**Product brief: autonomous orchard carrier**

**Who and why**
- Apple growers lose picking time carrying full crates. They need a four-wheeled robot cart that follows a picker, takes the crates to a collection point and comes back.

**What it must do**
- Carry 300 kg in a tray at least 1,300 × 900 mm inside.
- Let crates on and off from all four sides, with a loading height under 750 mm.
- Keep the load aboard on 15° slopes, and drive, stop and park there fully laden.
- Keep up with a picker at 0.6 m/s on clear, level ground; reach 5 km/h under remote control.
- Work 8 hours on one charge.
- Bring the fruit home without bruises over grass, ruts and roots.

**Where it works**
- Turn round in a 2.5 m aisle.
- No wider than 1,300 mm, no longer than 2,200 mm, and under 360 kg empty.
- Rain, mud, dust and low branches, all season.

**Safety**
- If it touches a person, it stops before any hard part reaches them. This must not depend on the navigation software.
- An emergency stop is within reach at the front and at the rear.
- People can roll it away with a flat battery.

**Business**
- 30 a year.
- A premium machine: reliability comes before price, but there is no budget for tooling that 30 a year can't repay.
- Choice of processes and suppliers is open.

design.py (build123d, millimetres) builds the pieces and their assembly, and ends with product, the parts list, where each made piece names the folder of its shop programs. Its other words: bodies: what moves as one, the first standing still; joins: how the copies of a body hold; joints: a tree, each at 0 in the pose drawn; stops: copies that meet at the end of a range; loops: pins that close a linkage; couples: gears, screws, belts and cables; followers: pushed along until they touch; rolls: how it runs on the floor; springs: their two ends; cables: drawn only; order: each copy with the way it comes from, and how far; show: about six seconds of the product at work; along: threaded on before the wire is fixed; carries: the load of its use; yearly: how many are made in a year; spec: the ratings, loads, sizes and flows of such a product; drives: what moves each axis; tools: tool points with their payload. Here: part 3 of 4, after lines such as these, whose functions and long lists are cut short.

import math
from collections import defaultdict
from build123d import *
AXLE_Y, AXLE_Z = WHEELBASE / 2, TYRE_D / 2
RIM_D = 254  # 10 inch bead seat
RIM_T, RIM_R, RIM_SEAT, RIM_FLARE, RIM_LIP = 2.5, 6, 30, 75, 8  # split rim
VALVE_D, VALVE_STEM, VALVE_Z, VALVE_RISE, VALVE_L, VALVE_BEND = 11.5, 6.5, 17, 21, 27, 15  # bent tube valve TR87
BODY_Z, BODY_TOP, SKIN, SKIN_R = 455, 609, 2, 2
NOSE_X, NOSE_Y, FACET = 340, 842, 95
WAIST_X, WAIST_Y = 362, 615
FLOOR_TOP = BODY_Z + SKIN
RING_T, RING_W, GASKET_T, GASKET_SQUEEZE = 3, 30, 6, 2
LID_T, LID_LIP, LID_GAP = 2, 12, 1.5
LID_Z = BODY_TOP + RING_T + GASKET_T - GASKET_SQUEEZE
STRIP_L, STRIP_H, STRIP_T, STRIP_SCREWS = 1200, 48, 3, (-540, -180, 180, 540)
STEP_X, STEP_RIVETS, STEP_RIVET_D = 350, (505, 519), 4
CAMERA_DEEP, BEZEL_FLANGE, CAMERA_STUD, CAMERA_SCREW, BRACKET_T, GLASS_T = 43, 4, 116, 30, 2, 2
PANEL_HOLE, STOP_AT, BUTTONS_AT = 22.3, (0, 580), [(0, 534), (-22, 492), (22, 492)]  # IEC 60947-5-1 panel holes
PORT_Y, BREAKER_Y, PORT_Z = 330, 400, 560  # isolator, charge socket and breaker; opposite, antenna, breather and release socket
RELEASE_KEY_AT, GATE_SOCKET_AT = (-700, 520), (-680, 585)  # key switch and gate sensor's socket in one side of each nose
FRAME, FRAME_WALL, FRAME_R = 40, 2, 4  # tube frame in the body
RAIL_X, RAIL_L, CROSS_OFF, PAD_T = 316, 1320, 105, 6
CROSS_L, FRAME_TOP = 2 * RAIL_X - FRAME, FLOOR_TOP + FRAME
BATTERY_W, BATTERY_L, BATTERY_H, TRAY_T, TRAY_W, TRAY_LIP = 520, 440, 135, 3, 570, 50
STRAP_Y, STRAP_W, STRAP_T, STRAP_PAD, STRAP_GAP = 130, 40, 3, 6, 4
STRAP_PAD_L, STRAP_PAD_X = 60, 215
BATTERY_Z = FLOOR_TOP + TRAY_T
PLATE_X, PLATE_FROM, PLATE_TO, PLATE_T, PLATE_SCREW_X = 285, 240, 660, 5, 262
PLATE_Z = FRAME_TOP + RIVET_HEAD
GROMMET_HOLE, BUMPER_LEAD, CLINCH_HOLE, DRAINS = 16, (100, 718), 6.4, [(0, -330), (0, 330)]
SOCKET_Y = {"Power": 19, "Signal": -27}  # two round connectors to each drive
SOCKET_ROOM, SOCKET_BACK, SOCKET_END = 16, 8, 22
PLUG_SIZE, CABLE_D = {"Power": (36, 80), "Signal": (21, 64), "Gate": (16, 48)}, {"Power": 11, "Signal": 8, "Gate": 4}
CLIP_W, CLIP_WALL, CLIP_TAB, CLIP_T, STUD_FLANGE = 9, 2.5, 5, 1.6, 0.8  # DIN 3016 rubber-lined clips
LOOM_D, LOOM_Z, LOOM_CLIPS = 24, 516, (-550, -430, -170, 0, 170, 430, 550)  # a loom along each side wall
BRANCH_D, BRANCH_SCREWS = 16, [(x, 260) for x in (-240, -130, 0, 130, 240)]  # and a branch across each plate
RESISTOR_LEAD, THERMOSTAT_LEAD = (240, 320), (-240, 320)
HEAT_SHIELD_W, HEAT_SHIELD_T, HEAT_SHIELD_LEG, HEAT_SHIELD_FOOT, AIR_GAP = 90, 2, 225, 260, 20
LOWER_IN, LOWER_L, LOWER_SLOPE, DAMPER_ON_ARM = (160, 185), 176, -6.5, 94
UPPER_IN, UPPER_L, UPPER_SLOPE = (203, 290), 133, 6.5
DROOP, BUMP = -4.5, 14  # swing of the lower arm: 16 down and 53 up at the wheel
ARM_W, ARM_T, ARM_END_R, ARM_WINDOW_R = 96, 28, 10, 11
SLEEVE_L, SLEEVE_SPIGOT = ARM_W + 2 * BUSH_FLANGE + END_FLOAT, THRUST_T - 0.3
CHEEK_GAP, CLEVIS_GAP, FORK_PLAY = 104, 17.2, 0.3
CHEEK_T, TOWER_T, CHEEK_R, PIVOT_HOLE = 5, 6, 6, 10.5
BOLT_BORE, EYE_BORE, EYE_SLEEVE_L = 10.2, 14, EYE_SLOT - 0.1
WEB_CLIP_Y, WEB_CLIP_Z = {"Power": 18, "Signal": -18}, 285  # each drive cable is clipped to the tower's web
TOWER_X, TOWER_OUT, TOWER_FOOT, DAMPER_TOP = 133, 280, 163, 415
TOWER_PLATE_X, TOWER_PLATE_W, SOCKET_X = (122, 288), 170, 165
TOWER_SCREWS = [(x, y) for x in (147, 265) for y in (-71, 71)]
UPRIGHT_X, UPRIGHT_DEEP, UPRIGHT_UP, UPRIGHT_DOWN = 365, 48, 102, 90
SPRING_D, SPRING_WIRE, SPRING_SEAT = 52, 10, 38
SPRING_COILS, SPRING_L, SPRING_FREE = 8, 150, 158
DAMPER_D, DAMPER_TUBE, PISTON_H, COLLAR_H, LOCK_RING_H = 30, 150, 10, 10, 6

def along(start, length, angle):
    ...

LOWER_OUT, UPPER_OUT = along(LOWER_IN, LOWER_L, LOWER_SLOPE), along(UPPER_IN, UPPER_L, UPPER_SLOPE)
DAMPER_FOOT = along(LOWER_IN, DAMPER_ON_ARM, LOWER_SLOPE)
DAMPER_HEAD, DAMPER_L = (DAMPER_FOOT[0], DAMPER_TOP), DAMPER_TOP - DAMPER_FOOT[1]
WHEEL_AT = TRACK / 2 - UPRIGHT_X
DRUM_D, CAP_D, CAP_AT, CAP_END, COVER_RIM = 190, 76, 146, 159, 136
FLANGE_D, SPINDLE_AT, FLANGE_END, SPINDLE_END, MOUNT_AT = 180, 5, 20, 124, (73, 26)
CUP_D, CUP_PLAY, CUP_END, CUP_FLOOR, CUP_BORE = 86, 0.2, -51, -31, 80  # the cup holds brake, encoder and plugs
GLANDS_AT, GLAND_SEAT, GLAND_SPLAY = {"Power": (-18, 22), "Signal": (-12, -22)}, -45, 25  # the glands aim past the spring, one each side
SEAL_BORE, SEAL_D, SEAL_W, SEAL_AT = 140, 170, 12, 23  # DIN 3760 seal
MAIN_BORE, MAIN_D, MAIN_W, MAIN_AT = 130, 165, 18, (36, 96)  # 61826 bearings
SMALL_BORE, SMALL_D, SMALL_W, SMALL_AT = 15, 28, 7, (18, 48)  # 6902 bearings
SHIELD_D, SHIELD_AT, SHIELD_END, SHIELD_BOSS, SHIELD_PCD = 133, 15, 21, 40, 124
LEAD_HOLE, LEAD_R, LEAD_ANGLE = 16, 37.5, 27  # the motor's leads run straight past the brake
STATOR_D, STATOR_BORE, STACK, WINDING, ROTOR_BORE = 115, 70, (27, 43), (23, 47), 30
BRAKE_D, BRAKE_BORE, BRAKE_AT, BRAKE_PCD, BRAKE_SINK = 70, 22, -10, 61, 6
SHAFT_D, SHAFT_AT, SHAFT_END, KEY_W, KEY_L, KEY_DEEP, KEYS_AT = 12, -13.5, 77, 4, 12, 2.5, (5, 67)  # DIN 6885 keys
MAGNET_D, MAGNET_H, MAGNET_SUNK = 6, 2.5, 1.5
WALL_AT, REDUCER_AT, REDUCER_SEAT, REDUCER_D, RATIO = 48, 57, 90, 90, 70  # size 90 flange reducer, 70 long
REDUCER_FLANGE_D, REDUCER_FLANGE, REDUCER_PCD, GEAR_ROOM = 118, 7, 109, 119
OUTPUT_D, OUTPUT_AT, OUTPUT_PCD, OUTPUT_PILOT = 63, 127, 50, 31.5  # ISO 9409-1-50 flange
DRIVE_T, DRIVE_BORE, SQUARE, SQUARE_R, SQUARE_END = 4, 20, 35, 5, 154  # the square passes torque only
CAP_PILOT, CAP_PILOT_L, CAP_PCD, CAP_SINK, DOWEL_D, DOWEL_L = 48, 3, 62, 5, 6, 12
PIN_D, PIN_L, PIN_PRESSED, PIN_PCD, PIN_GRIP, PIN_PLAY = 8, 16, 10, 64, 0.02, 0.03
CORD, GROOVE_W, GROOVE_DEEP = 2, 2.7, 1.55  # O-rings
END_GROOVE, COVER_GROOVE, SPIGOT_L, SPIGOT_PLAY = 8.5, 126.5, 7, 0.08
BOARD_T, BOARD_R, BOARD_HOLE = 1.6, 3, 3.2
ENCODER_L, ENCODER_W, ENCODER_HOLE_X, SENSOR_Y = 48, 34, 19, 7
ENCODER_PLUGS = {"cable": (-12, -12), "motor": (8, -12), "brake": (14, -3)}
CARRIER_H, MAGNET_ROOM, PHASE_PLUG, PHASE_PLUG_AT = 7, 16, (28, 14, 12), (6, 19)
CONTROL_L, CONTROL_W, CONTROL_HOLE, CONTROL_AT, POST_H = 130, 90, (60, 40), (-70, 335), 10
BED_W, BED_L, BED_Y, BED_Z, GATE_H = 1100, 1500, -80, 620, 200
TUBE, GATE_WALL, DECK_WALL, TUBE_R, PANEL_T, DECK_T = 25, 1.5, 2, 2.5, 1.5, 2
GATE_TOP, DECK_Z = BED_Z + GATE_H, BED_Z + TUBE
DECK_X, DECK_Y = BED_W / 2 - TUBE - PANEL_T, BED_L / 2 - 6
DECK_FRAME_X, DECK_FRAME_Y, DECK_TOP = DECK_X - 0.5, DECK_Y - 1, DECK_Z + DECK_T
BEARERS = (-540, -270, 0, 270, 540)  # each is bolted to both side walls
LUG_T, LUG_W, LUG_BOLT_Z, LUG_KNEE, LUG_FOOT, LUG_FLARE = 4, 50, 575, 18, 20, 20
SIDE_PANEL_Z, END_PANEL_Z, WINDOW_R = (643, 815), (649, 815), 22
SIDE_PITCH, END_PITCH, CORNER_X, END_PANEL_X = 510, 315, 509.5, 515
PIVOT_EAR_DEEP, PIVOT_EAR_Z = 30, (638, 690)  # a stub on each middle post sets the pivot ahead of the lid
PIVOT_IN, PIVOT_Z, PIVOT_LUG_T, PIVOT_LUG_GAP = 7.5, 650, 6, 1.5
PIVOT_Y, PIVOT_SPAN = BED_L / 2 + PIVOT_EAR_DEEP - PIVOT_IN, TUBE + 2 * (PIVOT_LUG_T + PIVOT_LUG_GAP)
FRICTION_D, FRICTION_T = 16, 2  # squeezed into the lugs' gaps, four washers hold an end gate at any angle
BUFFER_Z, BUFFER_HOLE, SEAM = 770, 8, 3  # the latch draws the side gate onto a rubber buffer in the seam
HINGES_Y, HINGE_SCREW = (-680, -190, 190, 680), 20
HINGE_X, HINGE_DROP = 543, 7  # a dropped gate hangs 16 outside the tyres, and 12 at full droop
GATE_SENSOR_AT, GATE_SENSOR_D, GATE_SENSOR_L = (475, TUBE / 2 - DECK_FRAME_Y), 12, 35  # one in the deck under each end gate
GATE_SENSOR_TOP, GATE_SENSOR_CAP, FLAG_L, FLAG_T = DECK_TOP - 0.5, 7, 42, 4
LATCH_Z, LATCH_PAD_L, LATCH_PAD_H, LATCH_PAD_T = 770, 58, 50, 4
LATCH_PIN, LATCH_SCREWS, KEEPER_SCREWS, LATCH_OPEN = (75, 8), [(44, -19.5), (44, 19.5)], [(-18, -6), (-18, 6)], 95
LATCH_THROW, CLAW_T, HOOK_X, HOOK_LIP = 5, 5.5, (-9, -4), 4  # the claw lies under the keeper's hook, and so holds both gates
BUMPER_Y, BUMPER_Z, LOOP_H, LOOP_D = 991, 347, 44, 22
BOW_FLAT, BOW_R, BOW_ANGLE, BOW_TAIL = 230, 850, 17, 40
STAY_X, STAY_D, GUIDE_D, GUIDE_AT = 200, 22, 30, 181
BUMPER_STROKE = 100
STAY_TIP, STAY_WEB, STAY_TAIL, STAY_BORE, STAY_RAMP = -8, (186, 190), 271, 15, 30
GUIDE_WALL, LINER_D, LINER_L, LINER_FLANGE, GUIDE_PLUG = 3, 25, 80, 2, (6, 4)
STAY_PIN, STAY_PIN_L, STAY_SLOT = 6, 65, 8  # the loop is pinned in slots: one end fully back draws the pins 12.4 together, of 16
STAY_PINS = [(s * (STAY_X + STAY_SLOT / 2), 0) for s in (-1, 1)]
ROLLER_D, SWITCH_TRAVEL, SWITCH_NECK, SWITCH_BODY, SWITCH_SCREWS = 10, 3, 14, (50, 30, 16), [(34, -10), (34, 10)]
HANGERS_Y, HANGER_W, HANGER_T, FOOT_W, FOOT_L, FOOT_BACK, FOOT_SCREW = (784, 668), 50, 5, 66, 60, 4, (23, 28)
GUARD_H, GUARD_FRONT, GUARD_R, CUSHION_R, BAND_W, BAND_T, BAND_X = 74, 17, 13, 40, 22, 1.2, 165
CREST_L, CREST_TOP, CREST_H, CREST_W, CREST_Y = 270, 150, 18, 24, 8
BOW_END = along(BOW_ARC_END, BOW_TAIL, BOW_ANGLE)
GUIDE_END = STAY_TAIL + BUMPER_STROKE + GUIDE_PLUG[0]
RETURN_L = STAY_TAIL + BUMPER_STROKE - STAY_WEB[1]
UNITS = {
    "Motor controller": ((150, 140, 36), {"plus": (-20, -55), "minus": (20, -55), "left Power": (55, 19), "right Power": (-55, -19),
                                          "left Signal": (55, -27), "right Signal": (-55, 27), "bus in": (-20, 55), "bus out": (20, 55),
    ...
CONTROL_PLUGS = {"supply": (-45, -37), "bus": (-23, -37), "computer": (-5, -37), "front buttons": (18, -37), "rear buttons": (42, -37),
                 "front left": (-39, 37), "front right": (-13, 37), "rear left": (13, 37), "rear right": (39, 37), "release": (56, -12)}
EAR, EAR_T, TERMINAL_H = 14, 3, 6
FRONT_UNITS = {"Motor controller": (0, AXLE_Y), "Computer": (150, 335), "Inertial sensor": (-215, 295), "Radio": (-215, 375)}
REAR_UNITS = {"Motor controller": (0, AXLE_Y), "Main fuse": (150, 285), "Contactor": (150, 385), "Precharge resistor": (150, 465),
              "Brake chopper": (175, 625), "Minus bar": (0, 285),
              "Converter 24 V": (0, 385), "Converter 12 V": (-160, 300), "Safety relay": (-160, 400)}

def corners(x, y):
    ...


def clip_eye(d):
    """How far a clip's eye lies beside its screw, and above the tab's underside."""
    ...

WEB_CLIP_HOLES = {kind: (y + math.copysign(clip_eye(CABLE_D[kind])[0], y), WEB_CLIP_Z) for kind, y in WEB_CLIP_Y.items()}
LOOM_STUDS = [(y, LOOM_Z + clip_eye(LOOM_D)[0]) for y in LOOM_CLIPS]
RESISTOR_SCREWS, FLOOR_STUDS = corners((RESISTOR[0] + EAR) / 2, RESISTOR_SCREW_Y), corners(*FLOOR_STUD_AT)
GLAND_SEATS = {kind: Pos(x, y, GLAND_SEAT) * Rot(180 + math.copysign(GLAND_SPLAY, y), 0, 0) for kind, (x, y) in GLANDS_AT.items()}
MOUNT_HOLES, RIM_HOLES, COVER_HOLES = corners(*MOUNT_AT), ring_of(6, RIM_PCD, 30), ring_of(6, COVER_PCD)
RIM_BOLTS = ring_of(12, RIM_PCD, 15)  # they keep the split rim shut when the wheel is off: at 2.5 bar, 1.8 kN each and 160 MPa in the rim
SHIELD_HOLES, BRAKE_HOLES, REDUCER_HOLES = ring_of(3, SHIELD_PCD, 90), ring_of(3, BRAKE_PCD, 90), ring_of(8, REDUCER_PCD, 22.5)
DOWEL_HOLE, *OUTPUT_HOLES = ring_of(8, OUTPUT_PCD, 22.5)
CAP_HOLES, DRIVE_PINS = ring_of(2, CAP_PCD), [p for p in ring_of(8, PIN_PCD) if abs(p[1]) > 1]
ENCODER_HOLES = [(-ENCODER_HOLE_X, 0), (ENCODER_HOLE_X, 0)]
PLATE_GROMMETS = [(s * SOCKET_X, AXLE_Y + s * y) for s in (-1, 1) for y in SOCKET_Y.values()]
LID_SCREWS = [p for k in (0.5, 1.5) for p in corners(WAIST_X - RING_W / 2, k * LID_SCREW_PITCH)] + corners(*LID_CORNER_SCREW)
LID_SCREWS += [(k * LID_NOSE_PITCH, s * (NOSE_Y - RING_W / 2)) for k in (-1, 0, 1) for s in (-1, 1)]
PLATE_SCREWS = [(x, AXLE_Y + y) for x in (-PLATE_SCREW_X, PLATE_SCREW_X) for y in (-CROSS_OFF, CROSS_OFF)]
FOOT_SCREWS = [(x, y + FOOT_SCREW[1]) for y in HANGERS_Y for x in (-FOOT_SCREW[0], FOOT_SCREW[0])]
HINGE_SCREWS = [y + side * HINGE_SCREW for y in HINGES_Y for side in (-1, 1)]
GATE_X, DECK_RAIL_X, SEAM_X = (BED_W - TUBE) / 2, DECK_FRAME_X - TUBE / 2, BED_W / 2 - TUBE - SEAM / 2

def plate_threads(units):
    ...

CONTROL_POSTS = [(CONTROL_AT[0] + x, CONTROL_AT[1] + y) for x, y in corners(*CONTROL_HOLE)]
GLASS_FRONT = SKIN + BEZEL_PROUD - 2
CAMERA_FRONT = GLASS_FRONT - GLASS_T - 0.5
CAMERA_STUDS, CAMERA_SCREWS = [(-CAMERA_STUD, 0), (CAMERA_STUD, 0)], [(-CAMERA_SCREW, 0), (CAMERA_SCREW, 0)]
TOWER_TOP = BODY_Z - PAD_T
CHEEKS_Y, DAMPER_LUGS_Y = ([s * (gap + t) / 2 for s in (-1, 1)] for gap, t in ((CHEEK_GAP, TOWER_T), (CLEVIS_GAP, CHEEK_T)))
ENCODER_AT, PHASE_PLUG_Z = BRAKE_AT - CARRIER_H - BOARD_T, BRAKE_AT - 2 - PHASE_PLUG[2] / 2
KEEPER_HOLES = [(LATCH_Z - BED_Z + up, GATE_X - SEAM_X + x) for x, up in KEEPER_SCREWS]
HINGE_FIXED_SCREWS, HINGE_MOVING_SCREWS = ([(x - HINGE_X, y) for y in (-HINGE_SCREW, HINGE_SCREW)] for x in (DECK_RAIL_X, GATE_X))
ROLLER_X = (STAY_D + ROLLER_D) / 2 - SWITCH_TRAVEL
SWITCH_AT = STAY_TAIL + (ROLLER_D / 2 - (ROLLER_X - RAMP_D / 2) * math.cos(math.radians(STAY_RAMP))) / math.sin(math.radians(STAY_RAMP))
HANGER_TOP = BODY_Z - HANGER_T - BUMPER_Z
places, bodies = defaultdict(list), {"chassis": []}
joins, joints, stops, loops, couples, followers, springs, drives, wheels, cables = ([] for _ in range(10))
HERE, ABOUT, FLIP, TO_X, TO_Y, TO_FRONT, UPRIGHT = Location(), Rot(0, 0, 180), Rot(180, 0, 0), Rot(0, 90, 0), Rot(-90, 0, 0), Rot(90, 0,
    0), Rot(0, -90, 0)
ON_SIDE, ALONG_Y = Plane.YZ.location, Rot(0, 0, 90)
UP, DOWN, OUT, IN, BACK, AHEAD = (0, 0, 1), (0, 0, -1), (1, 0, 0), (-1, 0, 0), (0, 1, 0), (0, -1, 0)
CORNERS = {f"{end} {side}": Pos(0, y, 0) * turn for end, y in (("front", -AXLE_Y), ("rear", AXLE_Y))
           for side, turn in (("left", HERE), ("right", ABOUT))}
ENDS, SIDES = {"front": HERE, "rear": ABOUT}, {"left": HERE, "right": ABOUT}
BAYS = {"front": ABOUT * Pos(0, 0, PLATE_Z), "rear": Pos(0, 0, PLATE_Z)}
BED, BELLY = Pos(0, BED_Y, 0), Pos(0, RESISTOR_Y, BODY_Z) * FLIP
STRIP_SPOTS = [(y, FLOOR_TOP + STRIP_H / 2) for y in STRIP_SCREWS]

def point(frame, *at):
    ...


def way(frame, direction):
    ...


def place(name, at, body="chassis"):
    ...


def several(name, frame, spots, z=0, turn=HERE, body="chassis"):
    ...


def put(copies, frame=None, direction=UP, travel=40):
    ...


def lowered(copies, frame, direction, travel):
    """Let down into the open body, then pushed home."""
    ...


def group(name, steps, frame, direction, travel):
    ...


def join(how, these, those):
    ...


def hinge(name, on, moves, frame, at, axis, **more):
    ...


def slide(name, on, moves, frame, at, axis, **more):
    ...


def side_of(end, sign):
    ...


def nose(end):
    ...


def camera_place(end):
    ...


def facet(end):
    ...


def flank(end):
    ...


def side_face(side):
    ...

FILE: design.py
def weld_body():
    """MIG welded with closed seams, then powder coated as one."""
    floor = place("Floor", Pos(0, 0, BODY_Z))
    rails = several("Frame rail", HERE, [(RAIL_X, 0), (-RAIL_X, 0)], FLOOR_TOP + FRAME / 2, ALONG_Y)
    tubes = several("Cross tube", HERE, [(0, y + off) for y in (-AXLE_Y, AXLE_Y) for off in (-CROSS_OFF, CROSS_OFF)], FLOOR_TOP + FRAME / 2)
    tray, studs = place("Battery tray", Pos(0, 0, FLOOR_TOP)), several("Floor stud", BELLY, FLOOR_STUDS)
    join("weld", floor, rails + tubes + studs + [tray])
    join("weld", rails, tubes)
    steps = [put(floor), put(studs, BELLY, UP, 20), put(rails, HERE, UP, 50), put(tubes, HERE, UP, 50), put(tray, HERE, UP, 60)]
    for at in (turn * Pos(x, 0, FLOOR_TOP) for turn in (ABOUT, HERE) for x in (-STAY_X, STAY_X)):
        pad, nuts = place("Bumper pad", at), several("Bumper nut", at, FOOT_SCREWS, PAD_T)
        join("weld", pad, nuts + [floor])
        steps += group(pad, [put(pad), put(nuts, HERE, UP, 15)], HERE, UP, 60)
    for k, frame in enumerate(CORNERS.values()):
        pad, nuts = place("Tower pad", frame * Pos(0, 0, FLOOR_TOP)), several("Weld nut", frame, TOWER_SCREWS, FLOOR_TOP + PAD_T)
        # Welded all round; from below, the floor is seal welded to it round both sockets, so that no lap lies open to the spray
        join("weld", pad, nuts + [floor, rails[k % 2]] + tubes[k // 2 * 2:][:2])
        steps += group(f"tower pad {k + 1}", [put(pad), put(nuts, HERE, UP, 15)], HERE, UP, 50)
    sides, noses = [], []
    for side, turn in SIDES.items():
        sides.append(wall := place("Side wall", turn * Pos(WAIST_X, 0, FLOOR_TOP)))
        face, spots = side_face(side), [(y, LUG_BOLT_Z) for y in BEARERS]
        outer, nuts = several("Bed pad", face, spots), several("Weld nut", face, spots, -SKIN, FLIP)
        clinched, studs = several("Clinch nut", face, STRIP_SPOTS, -SKIN, FLIP), several("Weld stud", face, LOOM_STUDS, -SKIN, FLIP)
        join("weld", wall, outer + nuts + studs + [floor])
        join("press", clinched, wall)
        bench = [put(wall), put(clinched, face, DOWN, 15), put(outer, face, UP, 15), put(nuts + studs, face, DOWN, 15)]
        for step in (turn * Pos(STEP_X, -WAIST_Y, 0) * TO_FRONT, turn * Pos(STEP_X, WAIST_Y, 0) * ABOUT * TO_FRONT):
            join("crimp", rivets := several("Step rivet", step, [(0, z) for z in STEP_RIVETS]), wall)
            bench.append(put(rivets, step, UP, 15))
        steps += group(f"{side} wall", bench, HERE, UP, 60)
    for end in ENDS:
        noses.append(wall := place("Nose wall", nose(end)))
        studs = several("Weld stud", camera_place(end), CAMERA_STUDS, 0, FLIP)
        join("weld", wall, studs + sides + [floor])
        steps += group(f"{end} wall", [put(wall), put(studs, camera_place(end), DOWN, 20)], HERE, UP, 170)
    ring = place("Top ring", Pos(0, 0, BODY_TOP))
    bosses = several("Lid boss", HERE, LID_SCREWS, LID_Z)
    join("weld", ring, sides + noses + bosses)
    steps += group("top ring", [put(ring), put(bosses, HERE, UP, 30)], HERE, UP, 30)
    for k, rail in enumerate(rails):
        nuts = several("Rivet nut", HERE, [((1 - 2 * k) * RAIL_X, y) for y in (-STRAP_Y, STRAP_Y)], FRAME_TOP)
        join("crimp", nuts, rail)
        steps.append(put(nuts, HERE, UP, 20))
    for tube, at in zip(tubes, places["Cross tube"]):
        nuts = several("Rivet nut", at, [(-PLATE_SCREW_X, 0), (PLATE_SCREW_X, 0)], FRAME / 2)
        join("crimp", nuts, tube)
        steps.append(put(nuts, HERE, UP, 20))
    for face in map(side_face, SIDES):
        steps += [put(place("Side strip", face * Pos(0, FLOOR_TOP + STRIP_H / 2, 0)), face, UP, 20),
                  put(several("Strip screw", face, STRIP_SPOTS, STRIP_T), face, UP, 20)]
    leads = corners(*BUMPER_LEAD) + [THERMOSTAT_LEAD]
    glands = several("Lead gland", HERE, leads, BODY_Z, FLIP) + several("Resistor gland", HERE, [RESISTOR_LEAD], BODY_Z, FLIP)
    nuts = several("Gland nut", HERE, leads + DRAINS, FLOOR_TOP) + several("Resistor gland nut", HERE, [RESISTOR_LEAD], FLOOR_TOP)
    return steps + [put(glands + several("Drain", HERE, DRAINS, BODY_Z, FLIP), HERE, DOWN, 15), put(nuts, HERE, UP, 170)]


def build_drive(name, axle):
    """One hub drive on its upright; returns the bench steps."""
    fixed, wheel, rotor = f"{name} upright", f"{name} wheel", f"{name} rotor"
    at = lambda z: axle * Pos(0, 0, z)
    spindle, stator = place("Spindle", axle, fixed), place("Stator", axle, fixed)
    shaft, magnets = place("Rotor shaft", axle, rotor), place("Rotor", axle, rotor)
    small = [[place("Motor bearing inner", at(z), rotor), place("Motor bearing outer", at(z), fixed)] for z in SMALL_AT]
    keys = [place("Key", axle * Pos(SHAFT_D / 2 - KEY_DEEP, 0, z), rotor) for z in KEYS_AT]
    magnet = place("Encoder magnet", at(SHAFT_AT + MAGNET_SUNK - MAGNET_H), rotor)
    brake = [place("Brake", axle, fixed), place("Brake disc", axle, rotor)]
    reducer = [place("Reducer case", axle, fixed), place("Reducer input", axle, rotor), place("Reducer output", axle, wheel)]
    hub, seal = place("Hub", axle, wheel), place("Hub seal", at(SEAL_AT), wheel)
    main = [[place("Hub bearing inner", at(z), fixed), place("Hub bearing outer", at(z), wheel)] for z in MAIN_AT]
    cover, cap, flange = (place(piece, axle, wheel) for piece in ("Hub cover", "Hub cap", "Drive flange"))
    dowel = place("Dowel", axle * Pos(*DOWEL_HOLE, OUTPUT_AT + DRIVE_T - DOWEL_L), wheel)
    pins = several("Drive pin", axle, DRIVE_PINS, CAP_AT + PIN_PRESSED - PIN_L, HERE, wheel)
    carrier, phases = place("Encoder carrier", axle, fixed), place("Phase plug", axle * Pos(*PHASE_PLUG_AT, PHASE_PLUG_Z), fixed)
    wear, shield = place("Wear sleeve", at(FLANGE_END), fixed), place("Bearing shield", axle, fixed)
    bush = place("Lead bush", at(SHIELD_END) * Pos(*along((0, 0), LEAD_R, LEAD_ANGLE)), fixed)
    join("press", bush, shield)
    join("glue", stator, spindle)  # motor and magnet are bonded with retaining compound
    join("press", wear, spindle)
    join("glue", [magnets, magnet], shaft)
    join("press", [small[0][0], small[1][0]], shaft)
    join("press", [main[0][1], main[1][1], seal], hub)
    join("press", pins, cap)
    join("snap", phases, carrier)
    join("press", dowel, reducer[2])
    hinge(wheel, fixed, wheel, Pos(axle.position), (0, 0, 0), OUT)
    hinge(rotor, fixed, rotor, Pos(axle.position), (0, 0, 0), OUT)
    couples.append({"follows": rotor, "drive": wheel, "ratio": RATIO, "between": reducer[1:], "unit": True})
    drives.append({"joint": wheel, "by": [stator, magnets], "rated": 170, "peak": 305, "speed": 360, "brake": True})
    return [
        put(spindle), put(wear, axle, UP, 100), put(stator, axle, DOWN, 70),
        *group(f"{rotor} set", [put(shaft), put(magnets, axle, DOWN, 70), put(small[0], axle, DOWN, 40), put(small[1], axle, UP, 40),
                                put(keys, axle, OUT, 10), put(magnet, axle, DOWN, 10)], axle, DOWN, 105),
        *group(f"{name} shield", [put(shield), put(bush, axle, UP, 15)], axle, DOWN, 40),
        put(several("Shield screw", axle, SHIELD_HOLES, SHIELD_AT, FLIP, fixed), axle, DOWN, 45),
        put(brake, axle, DOWN, 30), put(several("Brake screw", axle, BRAKE_HOLES, BRAKE_AT + BRAKE_SINK, FLIP, fixed), axle, DOWN, 35),
        put(carrier, axle, DOWN, 15), put(place("Encoder board", axle * Pos(0, -SENSOR_Y, ENCODER_AT), fixed), axle, DOWN, 15),
        put(several("Encoder screw", axle, ENCODER_HOLES, ENCODER_AT, FLIP, fixed), axle, DOWN, 25), put(phases, axle, DOWN, 20),
        put(reducer, axle, UP, 75), put(several("Reducer screw", axle, REDUCER_HOLES, REDUCER_SEAT + REDUCER_FLANGE, HERE, fixed), axle, UP, 55),
        *group(f"{name} hub", [put(hub), put(main[0], axle, DOWN, 40), put(seal, axle, DOWN, 20)], axle, UP, 110),
        put(place("Bearing spacer", at(MAIN_AT[0] + MAIN_W), fixed), axle, UP, 80), put(main[1], axle, UP, 40),
        put(place("Bearing nut", at(MAIN_AT[1] + MAIN_W), fixed), axle, UP, 20), put(dowel, axle, UP, 15), put(flange, axle, UP, 15),
        put(several("Output screw", axle, OUTPUT_HOLES, OUTPUT_AT + DRIVE_T, HERE, wheel), axle, UP, 40),
        *group(f"{name} hub cover", [put(cover), put(place("Hub O-ring", at(COVER_GROOVE), wheel), axle, DOWN, 10)], axle, UP, 35),
        put(several("Cover screw", axle, COVER_HOLES, COVER_RIM, HERE, wheel), axle, UP, 25),
        put(place("Cap O-ring", at(CAP_AT - GROOVE_DEEP / 2), wheel), axle, UP, 15),
        *group(f"{name} hub cap", [put(cap), put(pins, axle, DOWN, 15)], axle, UP, 20),
        put(several("Cap screw", axle, CAP_HOLES, CAP_END - CAP_SINK, HERE, wheel), axle, UP, 25),
        # The plugs are joined in the open, with end cover, upright and glands slid back along the two cables
        *group(f"{name} end cover", [put(place("End cover", axle, fixed)), put(place("End O-ring", at(END_GROOVE), fixed), axle, UP, 10)],
               axle, DOWN, 45),
        put(place("Upright", axle * UPRIGHT, fixed), axle, DOWN, 65),
        put(several("Drive screw", axle, MOUNT_HOLES, -CHEEK_T, FLIP, fixed), axle, DOWN, 75),
        *(put(place(f"{kind} gland", axle * seat, fixed), axle * seat, UP, 15) for kind, seat in GLAND_SEATS.items())]


def build_corner(name, frame):
    lower, upper, upright, damper, rod, wheel = (f"{name} {link}" for link in ("lower arm", "upper arm", "upright", "damper", "damper rod", "wheel"))
    pin = lambda xz: frame * Pos(xz[0], 0, xz[1])
    axle = frame * Pos(UPRIGHT_X, 0, AXLE_Z) * TO_X

    def bolt(xz, body, kind="Pivot bolt", grip=None):
        grip = grip or CHEEK_GAP + 2 * (TOWER_T if body == "chassis" else CHEEK_T)
        return [put(place(kind, pin(xz) * Pos(0, -grip / 2, 0) * TO_FRONT, body), frame, AHEAD, 140),
                put(place("Pivot nut", pin(xz) * Pos(0, grip / 2, 0) * TO_Y, body), frame, BACK, 70)]

    def bushed(kind, body, inner, outer, slope):
        steps = [put(arm := place(kind, pin(inner) * Rot(0, -slope, 0), body))]
        pivots, sides = ((inner, "chassis"), (outer, upright)), ((TO_FRONT, AHEAD), (TO_Y, BACK))
        for turn, side in sides:
            bushes = [place("Pivot bush", pin(xz) * turn * Pos(0, 0, ARM_W / 2), body) for xz, _ in pivots]
            join("press", bushes, arm)
            steps.append(put(bushes, frame, side, 25))
        sleeves = [place("Pivot sleeve", pin(xz) * Pos(0, -SLEEVE_L / 2, 0) * TO_Y, on) for xz, on in pivots]
        steps.append(put(sleeves, frame, BACK, 110))
        for turn, side in sides:
            washers = [place("Thrust washer", pin(xz) * turn * Pos(0, 0, SLEEVE_L / 2), on) for xz, on in pivots]
            for washer, sleeve in zip(washers, sleeves):
                join("press", washer, sleeve)
            steps += [put([place("Pivot seal", pin(xz) * turn * Pos(0, 0, (ARM_W + SLEEVE_L) / 4), body) for xz, _ in pivots], frame, side, 10),
                      put(washers, frame, side, 10)]
        return steps

    def clipped(kind):
        """Clip and nut come in through the web's hand hole."""
        y, z = WEB_CLIP_HOLES[kind]
        seat = frame * Pos(TOWER_X, y, z) * ON_SIDE * (HERE if y > 0 else ABOUT)
        path = [way(frame, move) for move in ((13, 0, 0), (0, 0, 70), (0, -y / 2, 0), (-60, 0, 0), (0, 0, -250))]
        return [{"put": [place(f"{kind} clip", seat)], "path": path}, put(place("Clip screw", seat * Pos(0, 0, -CHEEK_T) * FLIP), frame, IN, 25),
                {"put": [place("Small nut", seat * Pos(0, 0, CLIP_T))], "path": path}]

    cheeks = [place(piece, frame * Pos(0, y + TOWER_T / 2, 0) * TO_FRONT) for piece, y in zip(("Tower cheek", "Opposite cheek"), CHEEKS_Y)]
    web, plate = place("Tower web", frame * Pos(TOWER_X - CHEEK_T, 0, 0) * ON_SIDE), place("Tower plate", frame * Pos(0, 0, TOWER_TOP))
    join("weld", cheeks, [web, plate])
    lugs = [place("Damper lug", pin(DAMPER_HEAD) * turn * Pos(0, -CLEVIS_GAP / 2, 0) * TO_FRONT) for turn in (HERE, ABOUT)]
    join("weld", plate, lugs + [web])
    sockets = {kind: frame * Pos(SOCKET_X, y, FLOOR_TOP) * FLIP for kind, y in SOCKET_Y.items()}
    steps = [put([place(f"{kind} socket", at) for kind, at in sockets.items()], frame, DOWN, 20),
             *group(f"{name} tower", [put(plate), put(lugs, frame, DOWN, 20), put(cheeks, frame, DOWN, 20), put(web, frame, IN, 20)],
                    frame, DOWN, 40),
             put(several("Tower screw", frame, TOWER_SCREWS, TOWER_TOP, FLIP), frame, DOWN, 35)]
    unit = [place("Damper body", pin(DAMPER_HEAD), damper), place("Damper rod", pin(DAMPER_FOOT), rod)]
    spring, seat = place("Spring", pin(DAMPER_FOOT) * Pos(0, 0, SPRING_SEAT)), pin(DAMPER_FOOT) * Pos(0, 0, SPRING_SEAT + SPRING_L)
    collar, lock = place("Spring collar", seat, damper), place("Lock ring", seat * Pos(0, 0, COLLAR_H), damper)
    sleeves = [place("Eye sleeve", pin(xz) * Pos(0, -EYE_SLEEVE_L / 2, 0) * TO_Y, on) for xz, on in ((DAMPER_HEAD, "chassis"), (DAMPER_FOOT, lower))]
    steps += [*group(f"{name} coil-over",
                     [put(unit + [place("Bump rubber", pin(DAMPER_FOOT), rod)]), put(spring, frame, UP, 220), put(collar, frame, UP, 70),
                      put(lock, frame, UP, 70), put(sleeves, frame, BACK, 25)], frame, OUT, 60),
              *bolt(DAMPER_HEAD, "chassis", "Clevis bolt", CLEVIS_GAP + 2 * CHEEK_T),
              *group(f"{upper} set", bushed("Upper arm", upper, UPPER_IN, UPPER_OUT, UPPER_SLOPE), frame, DOWN, 170), *bolt(UPPER_IN, "chassis"),
              *group(f"{lower} set", bushed("Lower arm", lower, LOWER_IN, LOWER_OUT, LOWER_SLOPE), frame, DOWN, 50), *bolt(LOWER_IN, "chassis"),
              *bolt(DAMPER_FOOT, lower, "Damper bolt", ARM_W)]
    hinge(f"{name} spring travel", "chassis", lower, pin(LOWER_IN), (0, 0, 0), AHEAD, range=[DROOP, BUMP])  # a wheel droops where the ground falls away
    hinge(upright, lower, upright, pin(LOWER_OUT), (0, 0, 0), AHEAD)
    hinge(upper, "chassis", upper, pin(UPPER_IN), (0, 0, 0), AHEAD)
    hinge(damper, "chassis", damper, pin(DAMPER_HEAD), (0, 0, 0), AHEAD)
    slide(f"{name} stroke", damper, rod, pin(DAMPER_FOOT), (0, 0, 0), UP)
    loops.extend({"between": pair, "at": point(pin(xz), 0, 0, 0), "axis": way(frame, AHEAD)}
                 for pair, xz in (([upper, upright], UPPER_OUT), ([rod, lower], DAMPER_FOOT)))
    stops.extend({"joint": f"{name} spring travel", "at": swing, "between": unit} for swing in (DROOP, BUMP))
    springs.append({"copy": spring, "from": [rod, point(pin(DAMPER_FOOT), 0, 0, SPRING_SEAT)],
                    "to": [damper, point(pin(DAMPER_FOOT), 0, 0, SPRING_SEAT + SPRING_L)]})
    steps += [*group(f"{name} drive", build_drive(name, axle), frame, OUT, 60), *bolt(UPPER_OUT, upright), *bolt(LOWER_OUT, upright),
              *({"put": [place(f"{kind} plug", sockets[kind])],  # through the web's hand hole
                 "path": [way(frame, move) for move in ((0, 0, -25), (0, -y / 3, 0), (-100, 0, 0), (0, 0, -300))]} for kind, y in SOCKET_Y.items()),
              *clipped("Power"), *clipped("Signal")]
    middle = axle * Pos(0, 0, WHEEL_AT)
    rims = [place("Rim half", middle * FLIP, wheel), place("Rim half", middle, wheel)]
    tyre = place("Tyre", Pos(middle.position) * TO_X, wheel)
    valve = [place(piece, middle * Pos(RIM_D / 2, 0, VALVE_Z) * TO_X, wheel) for piece in ("Valve base", "Tyre valve")]
    blank = place("Rim plug", middle * FLIP * Pos(RIM_D / 2, 0, VALVE_Z) * TO_X, wheel)
    join("press", tyre, rims)  # the air in the tube holds the beads on their seats
    join("press", valve[0], rims[1])  # the valve is part of the tube, and the air presses its rubber base into the hole
    join("glue", *valve)  # as sold, the rubber is bonded to the stem's foot
    join("snap", blank, rims[0])
    wheels.append([wheel, tyre])
    threaded = {"turn": {"at": point(middle, RIM_D / 2 - 4, 0, VALVE_Z + VALVE_BEND + 2), "axis": way(axle, AHEAD), "angle": 69}}
    bench = [put(rims[0]), put(blank, axle, OUT, 15), put(tyre, axle, UP, 130),
             *group(f"{name} outer rim", [put(rims[1]), put(valve, axle * Rot(0, 12, 0), OUT, 35) | threaded], axle, UP, 70),
             put(several("Rim bolt", middle, RIM_BOLTS, -RIM_T, FLIP, wheel), axle, DOWN, 80),
             put(several("Rim nut", middle, RIM_BOLTS, RIM_T, HERE, wheel), axle, UP, 80)]
    return steps + [*group(f"{wheel} and tyre", bench, axle, UP, 130), put(several("Rim screw", middle, RIM_HOLES, RIM_T, HERE, wheel), axle, UP, 80)]


def fit_panel_part(name, frame, nut_side=DOWN):
    """A 22 mm part in a wall, and its nut."""
    if nut_side == DOWN:
        return [put(place(name, frame), frame, UP, 50), lowered(place("Panel nut", frame * Pos(0, 0, -SKIN) * FLIP), frame, DOWN, 45)]
    return [lowered(place(name, frame), frame, DOWN, 65), put(place("Panel nut", frame), frame, UP, 32)]


def fit_brake_resistor():
    shield, nuts = place("Heat shield", BELLY), several("Clinch nut", BELLY, RESISTOR_SCREWS, AIR_GAP, FLIP)
    base = BELLY * Pos(0, 0, AIR_GAP + HEAT_SHIELD_T)
    join("press", nuts, shield)
    bench = [put(shield), put(nuts, BELLY, DOWN, 10), put(place("Brake resistor", base), BELLY, UP, 20),
             put(several("Resistor screw", base, RESISTOR_SCREWS, EAR_T), BELLY, UP, 70)]
    return [*group("brake resistor", bench, BELLY, UP, 30), put(several("Floor nut", BELLY, FLOOR_STUDS, HEAT_SHIELD_T), BELLY, UP, 25)]


def fit_electrics():
    steps = fit_brake_resistor()
    for face in map(side_face, SIDES):
        steps += [lowered(several("Loom clip", face, LOOM_STUDS, -SKIN - STUD_FLANGE, ALONG_Y * FLIP), face, DOWN, 35),
                  lowered(several("Small nut", face, LOOM_STUDS, -SKIN - STUD_FLANGE - CLIP_T, FLIP), face, DOWN, 35)]
    for end in ENDS:
        eye, panel = camera_place(end), facet(end)
        bench = [put(place("Camera", eye * Pos(0, 0, CAMERA_FRONT))), put(place("Camera bracket", eye), eye, DOWN, 50),
                 put(several("Camera screw", eye, CAMERA_SCREWS, CAMERA_FRONT - CAMERA_DEEP - BRACKET_T, FLIP), eye, DOWN, 15)]
        bezel, glass = place("Bezel", eye), place("Camera glass", eye * Pos(0, 0, GLASS_FRONT))
        join("glue", bezel, [glass, f"Nose wall-{len(places['Bezel'])}"])  # a bead of polyurethane sealant all round each
        steps += [{"group": f"{end} bezel", "steps": [put(bezel), put(glass, eye, DOWN, 15)]}, lowered(f"@{end} bezel", eye, DOWN, 45),
                  {"group": f"{end} camera", "steps": bench}, lowered(f"@{end} camera", eye, DOWN, 45),
                  lowered(several("Small nut", eye, CAMERA_STUDS, -BEZEL_FLANGE - BRACKET_T, FLIP), eye, DOWN, 60),
                  put(place("Stop collar", panel * Pos(*STOP_AT)), panel, UP, 10), *fit_panel_part("Stop button", panel * Pos(*STOP_AT))]
        for at in BUTTONS_AT:
            steps += fit_panel_part("Push button", panel * Pos(*at))
        socket = flank(end) * Pos(*GATE_SOCKET_AT)
        steps += [*fit_panel_part("Release key", flank(end) * Pos(*RELEASE_KEY_AT)), put(place("Gate socket", socket), socket, UP, 20),
                  lowered(place("Gland nut", socket * Pos(0, 0, -SKIN) * FLIP), socket, DOWN, 30)]
    steps += fit_panel_part("Isolator", side_face("left") * Pos(PORT_Y, PORT_Z), UP)
    for name, side, y in (("Charge socket", "left", -PORT_Y), ("Branch breaker", "left", BREAKER_Y), ("Breather", "right", -PORT_Y),
                          ("Antenna", "right", PORT_Y), ("Release socket", "right", BREAKER_Y)):
        steps += fit_panel_part(name, side_face(side) * Pos(y, PORT_Z))
    for end, units, leads in (("front", FRONT_UNITS, []), ("rear", REAR_UNITS, [RESISTOR_LEAD, THERMOSTAT_LEAD])):
        bay = BAYS[end]
        plate, grommets = place(f"{end.title()} plate", bay), several("Plate grommet", bay, PLATE_GROMMETS + leads)
        join("snap", grommets, plate)
        bench = [put(plate), put(grommets + [place(name, bay * Pos(x, y, PLATE_T)) for name, (x, y) in units.items()], HERE, UP, 20),
                 put(several("Branch clip", bay, BRANCH_SCREWS, PLATE_T, ALONG_Y), HERE, UP, 20),
                 put(several("Unit screw", bay, plate_threads(units), PLATE_T + EAR_T) + several("Unit screw", bay, BRANCH_SCREWS, PLATE_T + CLIP_T),
                     HERE, UP, 20)]
        if end == "front":
            bench += [put(several("Board post", bay, CONTROL_POSTS, PLATE_T), HERE, UP, 15),
                      put(place("Control board", bay * Pos(*CONTROL_AT, PLATE_T + POST_H)), HERE, UP, 15),
                      put(several("Board screw", bay, CONTROL_POSTS, PLATE_T + POST_H + BOARD_T), HERE, UP, 15)]
        steps += [*group(f"{end} electrics", bench, HERE, UP, 130), put(several("Plate screw", bay, PLATE_SCREWS, PLATE_T), HERE, UP, 25)]
    pad_spots = [(-STRAP_PAD_X, 0), (STRAP_PAD_X, 0)]
    for turn in ENDS.values():
        pads = several("Strap pad", turn * Pos(0, BATTERY_L / 2 + STRAP_GAP, FLOOR_TOP + TRAY_LIP - STRAP_W / 2 - 2) * TO_FRONT, pad_spots)
        join("glue", pads, "Battery tray-1")
        steps.append(lowered(pads, turn, AHEAD, 20))
    steps.append(put(place("Battery", Pos(0, 0, BATTERY_Z)), HERE, UP, 170))
    for y in (-STRAP_Y, STRAP_Y):
        strap, pad = place("Battery strap", Pos(0, y, PLATE_Z)), several("Strap pad",
            Pos(0, y, BATTERY_Z + BATTERY_H + STRAP_GAP - STRAP_PAD), pad_spots)
        join("glue", pad, strap)
        steps += [*group(f"strap at {y}", [put(strap), put(pad, HERE, DOWN, 110)], HERE, UP, 130),
                  put(several("Plate screw", HERE, [(-RAIL_X, y), (RAIL_X, y)], PLATE_Z + STRAP_T), HERE, UP, 25)]
    # The gasket is drawn at its free thickness; ring and lid squeeze it by a third
    return steps + [put(place("Lid gasket", Pos(0, 0, BODY_TOP + RING_T - GASKET_SQUEEZE / 2)), HERE, UP, 15),
                    put(place("Lid", Pos(0, 0, LID_Z)), HERE, UP, 25),
                    put(several("Lid screw", HERE, LID_SCREWS, LID_Z + LID_T), HERE, UP, 20)]


def bumper_place(end):
    return ENDS[end] * Pos(0, -BUMPER_Y, BUMPER_Z)


def stay_place(end, sign):
    return bumper_place(end) * Plane((sign * STAY_X, 0, 0), x_dir=(-sign, 0, 0), z_dir=BACK).location


def fit_stay(end, sign):
    """A guide, TIG welded into its hangers, with its sprung stay and its switch. The bolt guides the spring and is the stay's outer stop."""
    loop, axis, bumper, button = bumper_place(end), stay_place(end, sign), f"{end} bumper", f"{end} {side_of(end, sign)} switch"
    at = lambda z: axis * Pos(0, 0, z)
    guide, plug, plate = place("Stay guide", axis), place("Guide plug", at(GUIDE_END)), place("Switch plate", at(SWITCH_AT + SWITCH_BODY[2] / 2))
    join("weld", guide, [plug, plate])
    bench, screws = [put(guide), put(plate, axis, UP, 110)], []
    for y, side in zip(HANGERS_Y, (AHEAD, BACK)):
        back = loop * Pos(sign * STAY_X, BUMPER_Y - y, 0)
        hanger, foot = place("Hanger", back * TO_FRONT), place("Hanger foot", back * Pos(0, 0, HANGER_TOP))
        gusset = place("Hanger gusset", back * Pos(HANGER_T / 2, -HANGER_T, HANGER_TOP) * ABOUT * ON_SIDE)
        join("weld", hanger, [guide, foot, gusset])
        join("weld", foot, gusset)
        bench += group(hanger, [put(hanger), put(foot, loop, UP, 15), put(gusset, loop, AHEAD, 60)], loop, side, 130)
        screws += several("Bumper screw", back, [(u, -FOOT_SCREW[1]) for u in (-FOOT_SCREW[0], FOOT_SCREW[0])], HANGER_TOP, FLIP)
    liner, spring, stay = place("Guide liner", axis), place("Return spring", at(STAY_WEB[1])), place("Bumper stay", axis, bumper)
    bolt, nut = place("Stay bolt", at(STAY_WEB[0]) * FLIP), place("Stay nut", at(GUIDE_END + GUIDE_PLUG[1]))
    switch = [place("Bumper switch", at(SWITCH_AT)), place("Switch plunger", at(SWITCH_AT), button)]
    join("press", liner, guide)
    springs.append({"copy": spring, "from": [bumper, point(axis, 0, 0, STAY_WEB[1])], "to": ["chassis", point(axis, 0, 0, STAY_WEB[1] + RETURN_L)]})
    stops.extend([{"joint": bumper, "at": 0, "between": [stay, bolt]}, {"joint": bumper, "at": BUMPER_STROKE, "between": [stay, plug]}])
    slide(button, "chassis", button, axis, (ROLLER_X, 0, SWITCH_AT), OUT, range=[0, SWITCH_TRAVEL])
    followers.append({"joint": button, "between": [switch[1], stay], "toward": -1})
    bench += [put(plug, axis, UP, 15), put(liner, axis, DOWN, 90), put(spring, axis, DOWN, 200), put(stay, axis, DOWN, 100),
              put(bolt, axis, DOWN, 420), put(nut, axis, UP, 15), put(switch, axis, OUT, 20),
              put(several("Switch screw", axis, SWITCH_SCREWS, SWITCH_AT - SWITCH_BODY[2] / 2, FLIP), axis, DOWN, 30)]
    return [*group(f"{end} {side_of(end, sign)} stay", bench, loop, DOWN, 40), put(screws, loop, DOWN, 25)]


def fit_bumper(end):
    """The loop is pinned to its stays, so that no weld softens it there."""
    loop, bumper = bumper_place(end), f"{end} bumper"
    slide(bumper, "chassis", bumper, loop, (0, 0, 0), BACK, range=[0, BUMPER_STROKE])
    tips = [loop * turn * Pos(*BOW_END) * Rot(0, 0, BOW_ANGLE) for turn in (HERE, Rot(0, 180, 0))]
    tubes = [place("Bumper tube", loop * Pos(0, 0, z), bumper) for z in (-LOOP_H / 2, LOOP_H / 2)]
    ends = [place("Bumper end", tip, bumper) for tip in tips]
    pins = several("Stay pin", loop, STAY_PINS, -STAY_PIN_L / 2, HERE, bumper)
    guard, cushion = place("Bumper guard", loop, bumper), place("Bumper cushion", loop, bumper)
    crests = [place("Crest pad", loop * turn * Pos(0, CREST_Y, CUSHION_R), bumper) for turn in (HERE, Rot(0, 180, 0))]
    narrow = [place("Guard band", tip * Pos(-BAND_W / 2 - 1, 0, 0), bumper) for tip in tips]
    wide = several("Cushion band", loop, [(-BAND_X, 0), (BAND_X, 0)], body=bumper)
    join("weld", tubes, ends)
    join("press", pins, tubes)
    join("glue", guard, tubes + [cushion])
    join("glue", crests, cushion)
    join("tie", narrow, guard)
    join("tie", wide, cushion)
    return [*fit_stay(end, -1), *fit_stay(end, 1),
            *group(f"{end} loop", [put(tubes), *(put(u, tip, OUT, 30) for u, tip in zip(ends, tips))], loop, AHEAD, 40), put(pins, loop, UP, 70),
            put(guard, loop, AHEAD, 90), put(cushion, loop, AHEAD, 40), put(crests[0], loop, UP, 20), put(crests[1], loop, DOWN, 20),
            {"put": narrow + wide, "in_place": "tied"}]


def gate_sensor_place(end):
    return BED * ENDS[end] * Pos(*GATE_SENSOR_AT, GATE_SENSOR_TOP)

def fit_deck():
    """Tubes MIG welded, the deck stitch welded on them; the lugs are tacked while bolted to the body. With its two plugs out it lifts off as one."""
    z = BED_Z + TUBE / 2
    deck, rails = place("Deck", BED * Pos(0, 0, DECK_Z)), several("Deck rail", BED, [(DECK_RAIL_X, 0), (-DECK_RAIL_X, 0)], z, ALONG_Y)
    ends = [place("Deck end tube", BED * turn * Pos(0, TUBE / 2 - DECK_FRAME_Y, z) * FLIP) for turn in ENDS.values()]
    bearers = several("Deck bearer", HERE, [(0, y) for y in BEARERS], z, FLIP)
    join("weld", rails, ends + bearers)
    join("weld", deck, rails + ends + bearers)
    bench, bolts = [put(rails), put(ends + bearers, HERE, DOWN, 40)], []
    for rail, x in zip(rails, (DECK_RAIL_X, -DECK_RAIL_X)):
        join("weld", sleeves := several("Hinge sleeve", BED, [(x, y) for y in HINGE_SCREWS], BED_Z), rail)
        bench.append(put(sleeves, HERE, UP, 35))
    for side, sign in zip(SIDES, (1, -1)):
        spots = [(sign * y, LUG_BOLT_Z) for y in BEARERS]
        lugs = several("Deck lug", side_face(side), spots, PAD_T)
        for lug, y in zip(lugs, BEARERS):
            join("weld", lug, bearers[BEARERS.index(y)])
        bench.append(put(lugs, HERE, DOWN, 30))
        bolts.append(put(several("Deck screw", side_face(side), spots, PAD_T + LUG_T), side_face(side), UP, 30))
    for turn, tube in zip(ENDS.values(), ends):
        lugs = [place("Pivot lug", BED * turn * Pos(s * END_PITCH / 2 + x, -PIVOT_Y, PIVOT_Z) * ON_SIDE) for s in (-1, 1)
                for x in (-PIVOT_SPAN / 2, PIVOT_SPAN / 2 - PIVOT_LUG_T)]
        join("weld", lugs, tube)
        bench.append(put(lugs, turn, AHEAD, 20))
    sensors, plugs = [gate_sensor_place(end) for end in ENDS], [flank(end) * Pos(*GATE_SOCKET_AT) for end in ENDS]
    bench += [put(deck, HERE, UP, 20), put([place("Gate sensor", at) for at in sensors], HERE, DOWN, 40),
              put([place("Sensor nut", at * Pos(0, 0, BED_Z - GATE_SENSOR_TOP) * FLIP) for at in sensors], HERE, DOWN, 15)]
    return [*group("deck", bench, HERE, UP, 80), *bolts, *(put(place("Gate plug", at), at, UP, 25) for at in plugs)]


def on_the_lid(end):
    """The angle at which an end gate meets the lid: in front its ears hang down the lip, behind its top rail lies on the longer nose."""
    edge = SKIN_R + LID_T
    shift, face = (-BED_Y, PIVOT_IN) if end == "front" else (BED_Y, PIVOT_IN - PIVOT_EAR_DEEP)
    reach, drop = NOSE_Y + LID_GAP - SKIN_R - PIVOT_Y - shift, PIVOT_Z - (LID_Z + LID_T - edge)
    return math.floor(10 * (90 + math.degrees(math.atan2(drop, reach) - math.asin((face + edge) / math.hypot(reach, drop)))) + 0.01) / 10


def latch_place(end, sign):
    return BED * ENDS[end] * Plane((sign * SEAM_X, -BED_L / 2, LATCH_Z), x_dir=(-sign, 0, 0), z_dir=AHEAD).location


def latches(ends=ENDS, sides=SIDES, **pose):
    return {f"{end} {side} latch.{move}": value for end in ends for side in sides for move, value in pose.items()}


def fit_end_gate(end):
    frame, gate, face = BED * ENDS[end], f"{end} gate", -BED_L / 2
    panel = place("End panel", frame * Pos(0, face + TUBE + PANEL_T, BED_Z) * TO_FRONT, gate)
    rail = place("End top rail", frame * Pos(0, face + TUBE / 2, GATE_TOP - TUBE / 2) * FLIP, gate)
    posts = several("End post", frame, [(s * END_PITCH / 2, face + TUBE / 2) for s in (-1, 1)], END_PANEL_Z[0], UPRIGHT, gate)
    ears = several("Pivot ear", frame, [(s * END_PITCH / 2, face - PIVOT_EAR_DEEP / 2) for s in (-1, 1)], PIVOT_EAR_Z[0], UPRIGHT, gate)
    outer = [place("Corner post", frame * Pos(x, face + TUBE / 2, DECK_TOP) * turn * UPRIGHT, gate)
             for x, turn in ((-CORNER_X, HERE), (CORNER_X, ABOUT))]
    pads = [place("Latch pad", latch_place(end, s), gate) for s in (-1, 1)]
    flag = place("Gate flag", frame * Pos(CORNER_X - TUBE / 2, face, END_PANEL_Z[0]), gate)
    join("weld", panel, [rail, flag] + posts + outer)
    join("weld", rail, outer + posts + pads)
    for pair in (*zip(ears, posts), *zip(pads, outer), (flag, outer[1])):
        join("weld", *pair)
    bench = [put(panel), put(rail, frame, AHEAD, 40), put(outer + posts, frame, AHEAD, 40), put(pads + ears + [flag], frame, AHEAD, 40)]
    steps = []
    for post, s, turn in zip(outer, (-1, 1), (UPRIGHT, TO_X)):
        head = frame * Pos(s * (END_PITCH + PIVOT_SPAN) / 2, -PIVOT_Y, PIVOT_Z) * turn
        buffer = place("Gate buffer", frame * Pos(s * (CORNER_X + TUBE / 2), face + TUBE / 2, BUFFER_Z) * turn, gate)
        join("snap", buffer, post)
        bench.append(put(buffer, head, UP, 10))
        washers = [place("Friction washer", head * Pos(0, 0, (k * (TUBE + PIVOT_LUG_GAP) - PIVOT_SPAN - FRICTION_T) / 2)) for k in (-1, 1)]
        steps += [put(washers, frame, AHEAD, 25), put(place("Gate pivot screw", head), head, UP, 60),
                  put(place("Gate nut", head * Pos(0, 0, -PIVOT_SPAN) * FLIP), head, DOWN, 20)]
    hinge(gate, "chassis", gate, frame, (0, -PIVOT_Y, PIVOT_Z), OUT, range=[0, on_the_lid(end)],
          after=latches(ends=[end], turn=LATCH_OPEN), holds_by=[washers[0], ears[1]])
    stops.append({"joint": gate, "at": 0, "between": [outer[0], "Deck-1"]})
    stops.append({"joint": gate, "at": on_the_lid(end), "between": [ears[0] if end == "front" else rail, "Lid-1"]})
    return group(gate, bench, frame, UP, 60) + steps


def fit_side_gate(side):
    frame, gate = BED * SIDES[side], f"{side} gate"
    rails = [place("Side bottom rail", frame * Pos(GATE_X, 0, BED_Z + TUBE / 2) * ALONG_Y, gate),
             place("Side top rail", frame * Pos(GATE_X, 0, GATE_TOP - TUBE / 2) * ALONG_Y * FLIP, gate)]
    inner = several("Side post", frame, [(GATE_X, s * SIDE_PITCH / 2) for s in (-1, 1)], BED_Z + TUBE, ALONG_Y * UPRIGHT, gate)
    outer = several("Side end post", frame, [(GATE_X, s * (BED_L - TUBE) / 2) for s in (-1, 1)], BED_Z, UPRIGHT, gate)
    panel = place("Side panel", frame * Pos(DECK_X, 0, BED_Z) * ON_SIDE, gate)
    join("weld", rails, inner + outer + [panel])
    join("weld", panel, inner)
    join("weld", sleeves := several("Hinge sleeve", frame, [(GATE_X, y) for y in HINGE_SCREWS], BED_Z, HERE, gate), rails[0])
    steps, upper, lower, bench = [], [], [], [put(rails), put(sleeves, frame, DOWN, 35), put(inner + outer, frame, OUT, 40),
                                              put(panel, frame, IN, 20)]
    for post, s in zip(outer, (-1, 1)):
        join("weld", sleeves := [place("Keeper sleeve", frame * Pos(GATE_X - x, s * BED_L / 2, BED_Z + z) * Rot(90 * s, 0, 0), gate)
                                 for z, x in KEEPER_HOLES], post)
        bench.append(put(sleeves, frame, (0, s, 0), 35))
    for y in HINGES_Y:
        pin = frame * Pos(HINGE_X, y, BED_Z - HINGE_DROP)
        steps.append(put(pair := [place("Hinge leaf", pin), place("Hinge flap", pin, gate)], frame, DOWN, 20))
        upper += several("Leaf screw", pin, HINGE_FIXED_SCREWS, HINGE_DROP + TUBE + DECK_T)
        lower += several("Flap screw", pin, HINGE_MOVING_SCREWS, HINGE_DROP + TUBE, HERE, gate)
    # Shut, it is held by its two latches; only open does it swing by hand
    hinge(gate, "chassis", gate, frame, (HINGE_X, 0, BED_Z - HINGE_DROP), BACK, range=[0, 180],
          after=latches(sides=[side], turn=LATCH_OPEN), holds_by="hand")
    stops.extend([{"joint": gate, "at": 0, "between": [panel, "Deck-1"]}, {"joint": gate, "at": 180, "between": pair}])
    return steps + [put(upper, frame, UP, 45), *group(gate, bench, frame, OUT, 50), put(lower, frame, UP, 40)]


def fit_latch(end, sign):
    frame, side = latch_place(end, sign), side_of(end, sign)
    lever, held, gate = f"{end} {side} latch", f"{side} gate", f"{end} gate"
    unit = [place("Latch base", frame, gate), place("Latch lever", frame, lever)]
    joints.append({"name": lever, "type": "turn-slide", "on": gate, "moves": lever, "at": point(frame, LATCH_PIN[0], 0, LATCH_PIN[1]),
                   "axis": way(frame, IN), "about": way(frame, BACK), "range": {"slide": [0, LATCH_THROW], "turn": [0, LATCH_OPEN]},
                   "after": {f"{lever}.slide": LATCH_THROW}, "holds_by": unit})
    stops.extend({"joint": f"{lever}.{move}", "at": at, "between": unit} for move, at in (("slide", 0), ("slide", LATCH_THROW), ("turn", LATCH_OPEN)))
    return [put(place("Latch keeper", frame, held), frame, UP, 20),
            put(several("Keeper screw", frame, KEEPER_SCREWS, 2.5, HERE, held), frame, UP, 45),
            put(several("Small nut", frame, KEEPER_SCREWS, -TUBE, FLIP, held), frame, DOWN, 15),
            {"put": unit, "path": [way(frame, (-LATCH_THROW, 0, 0)), way(frame, (0, 0, 25))]},
            put(several("Latch screw", frame, LATCH_SCREWS, 2, HERE, gate), frame, UP, 20)]


order = weld_body()
for corner in CORNERS.items():
    order += build_corner(*corner)
order += fit_electrics() + fit_bumper("front") + fit_bumper("rear") + fit_deck()
order += fit_end_gate("front") + fit_end_gate("rear") + fit_side_gate("left") + fit_side_gate("right")
order += [step for end in ENDS for sign in (-1, 1) for step in fit_latch(end, sign)]


# ======== Wiring
def lay(d, points, finish="black rubber", body="chassis", last=None):
    """A cable along straight runs, with bends of three diameters' radius; last = (body, count) ties its last bends to a moving link."""
    points = [Vector(*p) for p in points]
    runs = [(b - a).normalized() for a, b in zip(points, points[1:])]
    through = [(points[0], runs[0])]
    for bend, a, b in zip(points[1:], runs, runs[1:]):
        reach = 3.1 * d * math.tan(math.radians(a.get_angle(b)) / 2)
        through += [(bend - a * reach, a), (bend + b * reach, b)] if reach else [(bend, a)]
    through.append((points[-1], runs[-1]))
    owners = [body] * len(through) if last is None else [body] * (len(through) - 2 * last[1] - 1) + [last[0]] * (2 * last[1] + 1)
    cables.append({"d": d, "finish": finish,
                   "through": [[on, [round(v, 2) for v in p], [round(v, 3) for v in t]] for on, (p, t) in zip(owners, through)]})


def terminal(name, which, end=None):
    """The way out of a unit's terminal, as a function of the height at which the cable runs."""
    end = end or ("rear" if name in REAR_UNITS else "front")
    if name == "Control board":
        (x, y), (u, v), z = CONTROL_AT, CONTROL_PLUGS[which], POST_H + BOARD_T
    else:
        (x, y), (u, v), z = (FRONT_UNITS if end == "front" else REAR_UNITS)[name], UNITS[name][1][which], UNITS[name][0][2] + TERMINAL_H
    foot = point(BAYS[end], x + u, y + v, PLATE_T + z)
    return lambda height: [foot, (foot[0], foot[1], height)]


def plug(frame, at, stand_off):
    """The same for a plug that faces along its frame's -z, level."""
    foot, clear = point(frame, *at), point(frame, at[0], at[1], at[2] - stand_off)
    return lambda height: [foot, clear]


def wire(d, start, finish, height, via=(), colour="black rubber"):
    lay(d, start(height) + [(*p, height)[:3] for p in via] + finish(height)[::-1], colour)


LOOM_X = WAIST_X - SKIN - STUD_FLANGE - clip_eye(LOOM_D)[1]
BRANCH_Y, BRANCH_Z = BRANCH_SCREWS[0][1] - clip_eye(BRANCH_D)[0], PLATE_Z + PLATE_T + clip_eye(BRANCH_D)[1]
BUNDLES = {"left": (Pos(LOOM_X, 0, LOOM_Z) * ALONG_Y, LOOM_D), "right": (Pos(-LOOM_X, 0, LOOM_Z) * ALONG_Y, LOOM_D),
           "front": (Pos(0, -BRANCH_Y, BRANCH_Z), BRANCH_D), "rear": (Pos(0, BRANCH_Y, BRANCH_Z), BRANCH_D)}
bundled = defaultdict(list)


def bundle(name, d, start, end):
    """A lead's run through the clips of a loom (from y to y) or a branch (from x to x), in the lowest place that is still free."""
    frame, bore = BUNDLES[name]
    spots = [(u / 2, v / 2) for v in range(-bore, bore) for u in range(-bore, bore) if math.hypot(u, v) <= bore - d]
    spot = next(p for p in spots if all(math.dist(p, q) >= (d + other) / 2 for q, other in bundled[name]))
    bundled[name].append((spot, d))
    return [point(frame, station, *spot) for station in (start, end)]


def gland_foot(kind):
    """Where a gland's cable comes through the cup's floor."""
    return point(GLAND_SEATS[kind], 0, 0, (GLAND_SEAT - CUP_FLOOR) / math.cos(math.radians(GLAND_SPLAY)))


def lay_hub_leads(axle, body):
    """In the end cover: the phases meet in their plug; Hall sensors, thermistor, brake and signal cable plug into the encoder board."""
    lead = lambda d, points, colour: lay(d, [point(axle, *p) for p in points], f"{colour} rubber", body)
    (x, y), half, level = PHASE_PLUG_AT, PHASE_PLUG[0] / 2, CUP_FLOOR + 3
    for k in (-1, 0, 1):
        u, v = along((0, 0), LEAD_R, LEAD_ANGLE + 2 + 5 * k)
        lead(3.2, [(u, v, WINDING[0]), (u, v, PHASE_PLUG_Z), (x + half, v, PHASE_PLUG_Z)], "red")
        (u, v, z), aside = gland_foot("Power"), 3.4 * k
        lead(3.2, [(u, v + aside, z), (u - 1, y + aside, PHASE_PLUG_Z), (x - half, y + aside, PHASE_PLUG_Z)], "red")
    hall, brake = along((0, 0), LEAD_R, LEAD_ANGLE - 7.5), (28, -16)
    for d, start, z, which in ((2.4, hall, WINDING[0], "motor"), (1.6, brake, BRAKE_AT, "brake")):
        u, v = ENCODER_PLUGS[which]
        lead(d, [(*start, z), (*start, level), (u, v - SENSOR_Y, level), (u, v - SENSOR_Y, ENCODER_AT)], "grey")
    u, v = ENCODER_PLUGS["cable"]
    lead(5, [gland_foot("Signal"), (u, v - SENSOR_Y, ENCODER_AT)], "grey")


def lay_drive_cables(name, frame):
    """Each hangs from its clip in a stiff loop of 185 to its gland, and keeps over 10 from the spring over the whole travel."""
    (end, side), axle = name.split(), frame * Pos(UPRIGHT_X, 0, AXLE_Z) * TO_X
    for kind, y in SOCKET_Y.items():
        d, s = CABLE_D[kind], math.copysign(1, y)
        lay(d, drive_outlet(end, side, kind)(590) + [point(frame, SOCKET_X, y, z) for z in (590, FLOOR_TOP + SOCKET_BACK)])
        clip = (TOWER_X + clip_eye(d)[1], WEB_CLIP_Y[kind])
        tower = [(SOCKET_X, y, FLOOR_TOP - PLUG_SIZE[kind][1]), (SOCKET_X, y, 362), (*clip, WEB_CLIP_Z + 20), (*clip, WEB_CLIP_Z - 25),
                 (172, 29 * s, 231), (228, 42 * s, 232)]
        lay(d, [point(frame, *p) for p in tower] + [point(axle * GLAND_SEATS[kind], 0, 0, 50), point(axle, *gland_foot(kind))],
            last=(f"{name} upright", 1))
    lay_hub_leads(axle, f"{name} upright")


def drive_outlet(end, side, kind):
    return terminal("Motor controller", f"{'left' if (side == 'left') == (end == 'rear') else 'right'} {kind}", end)
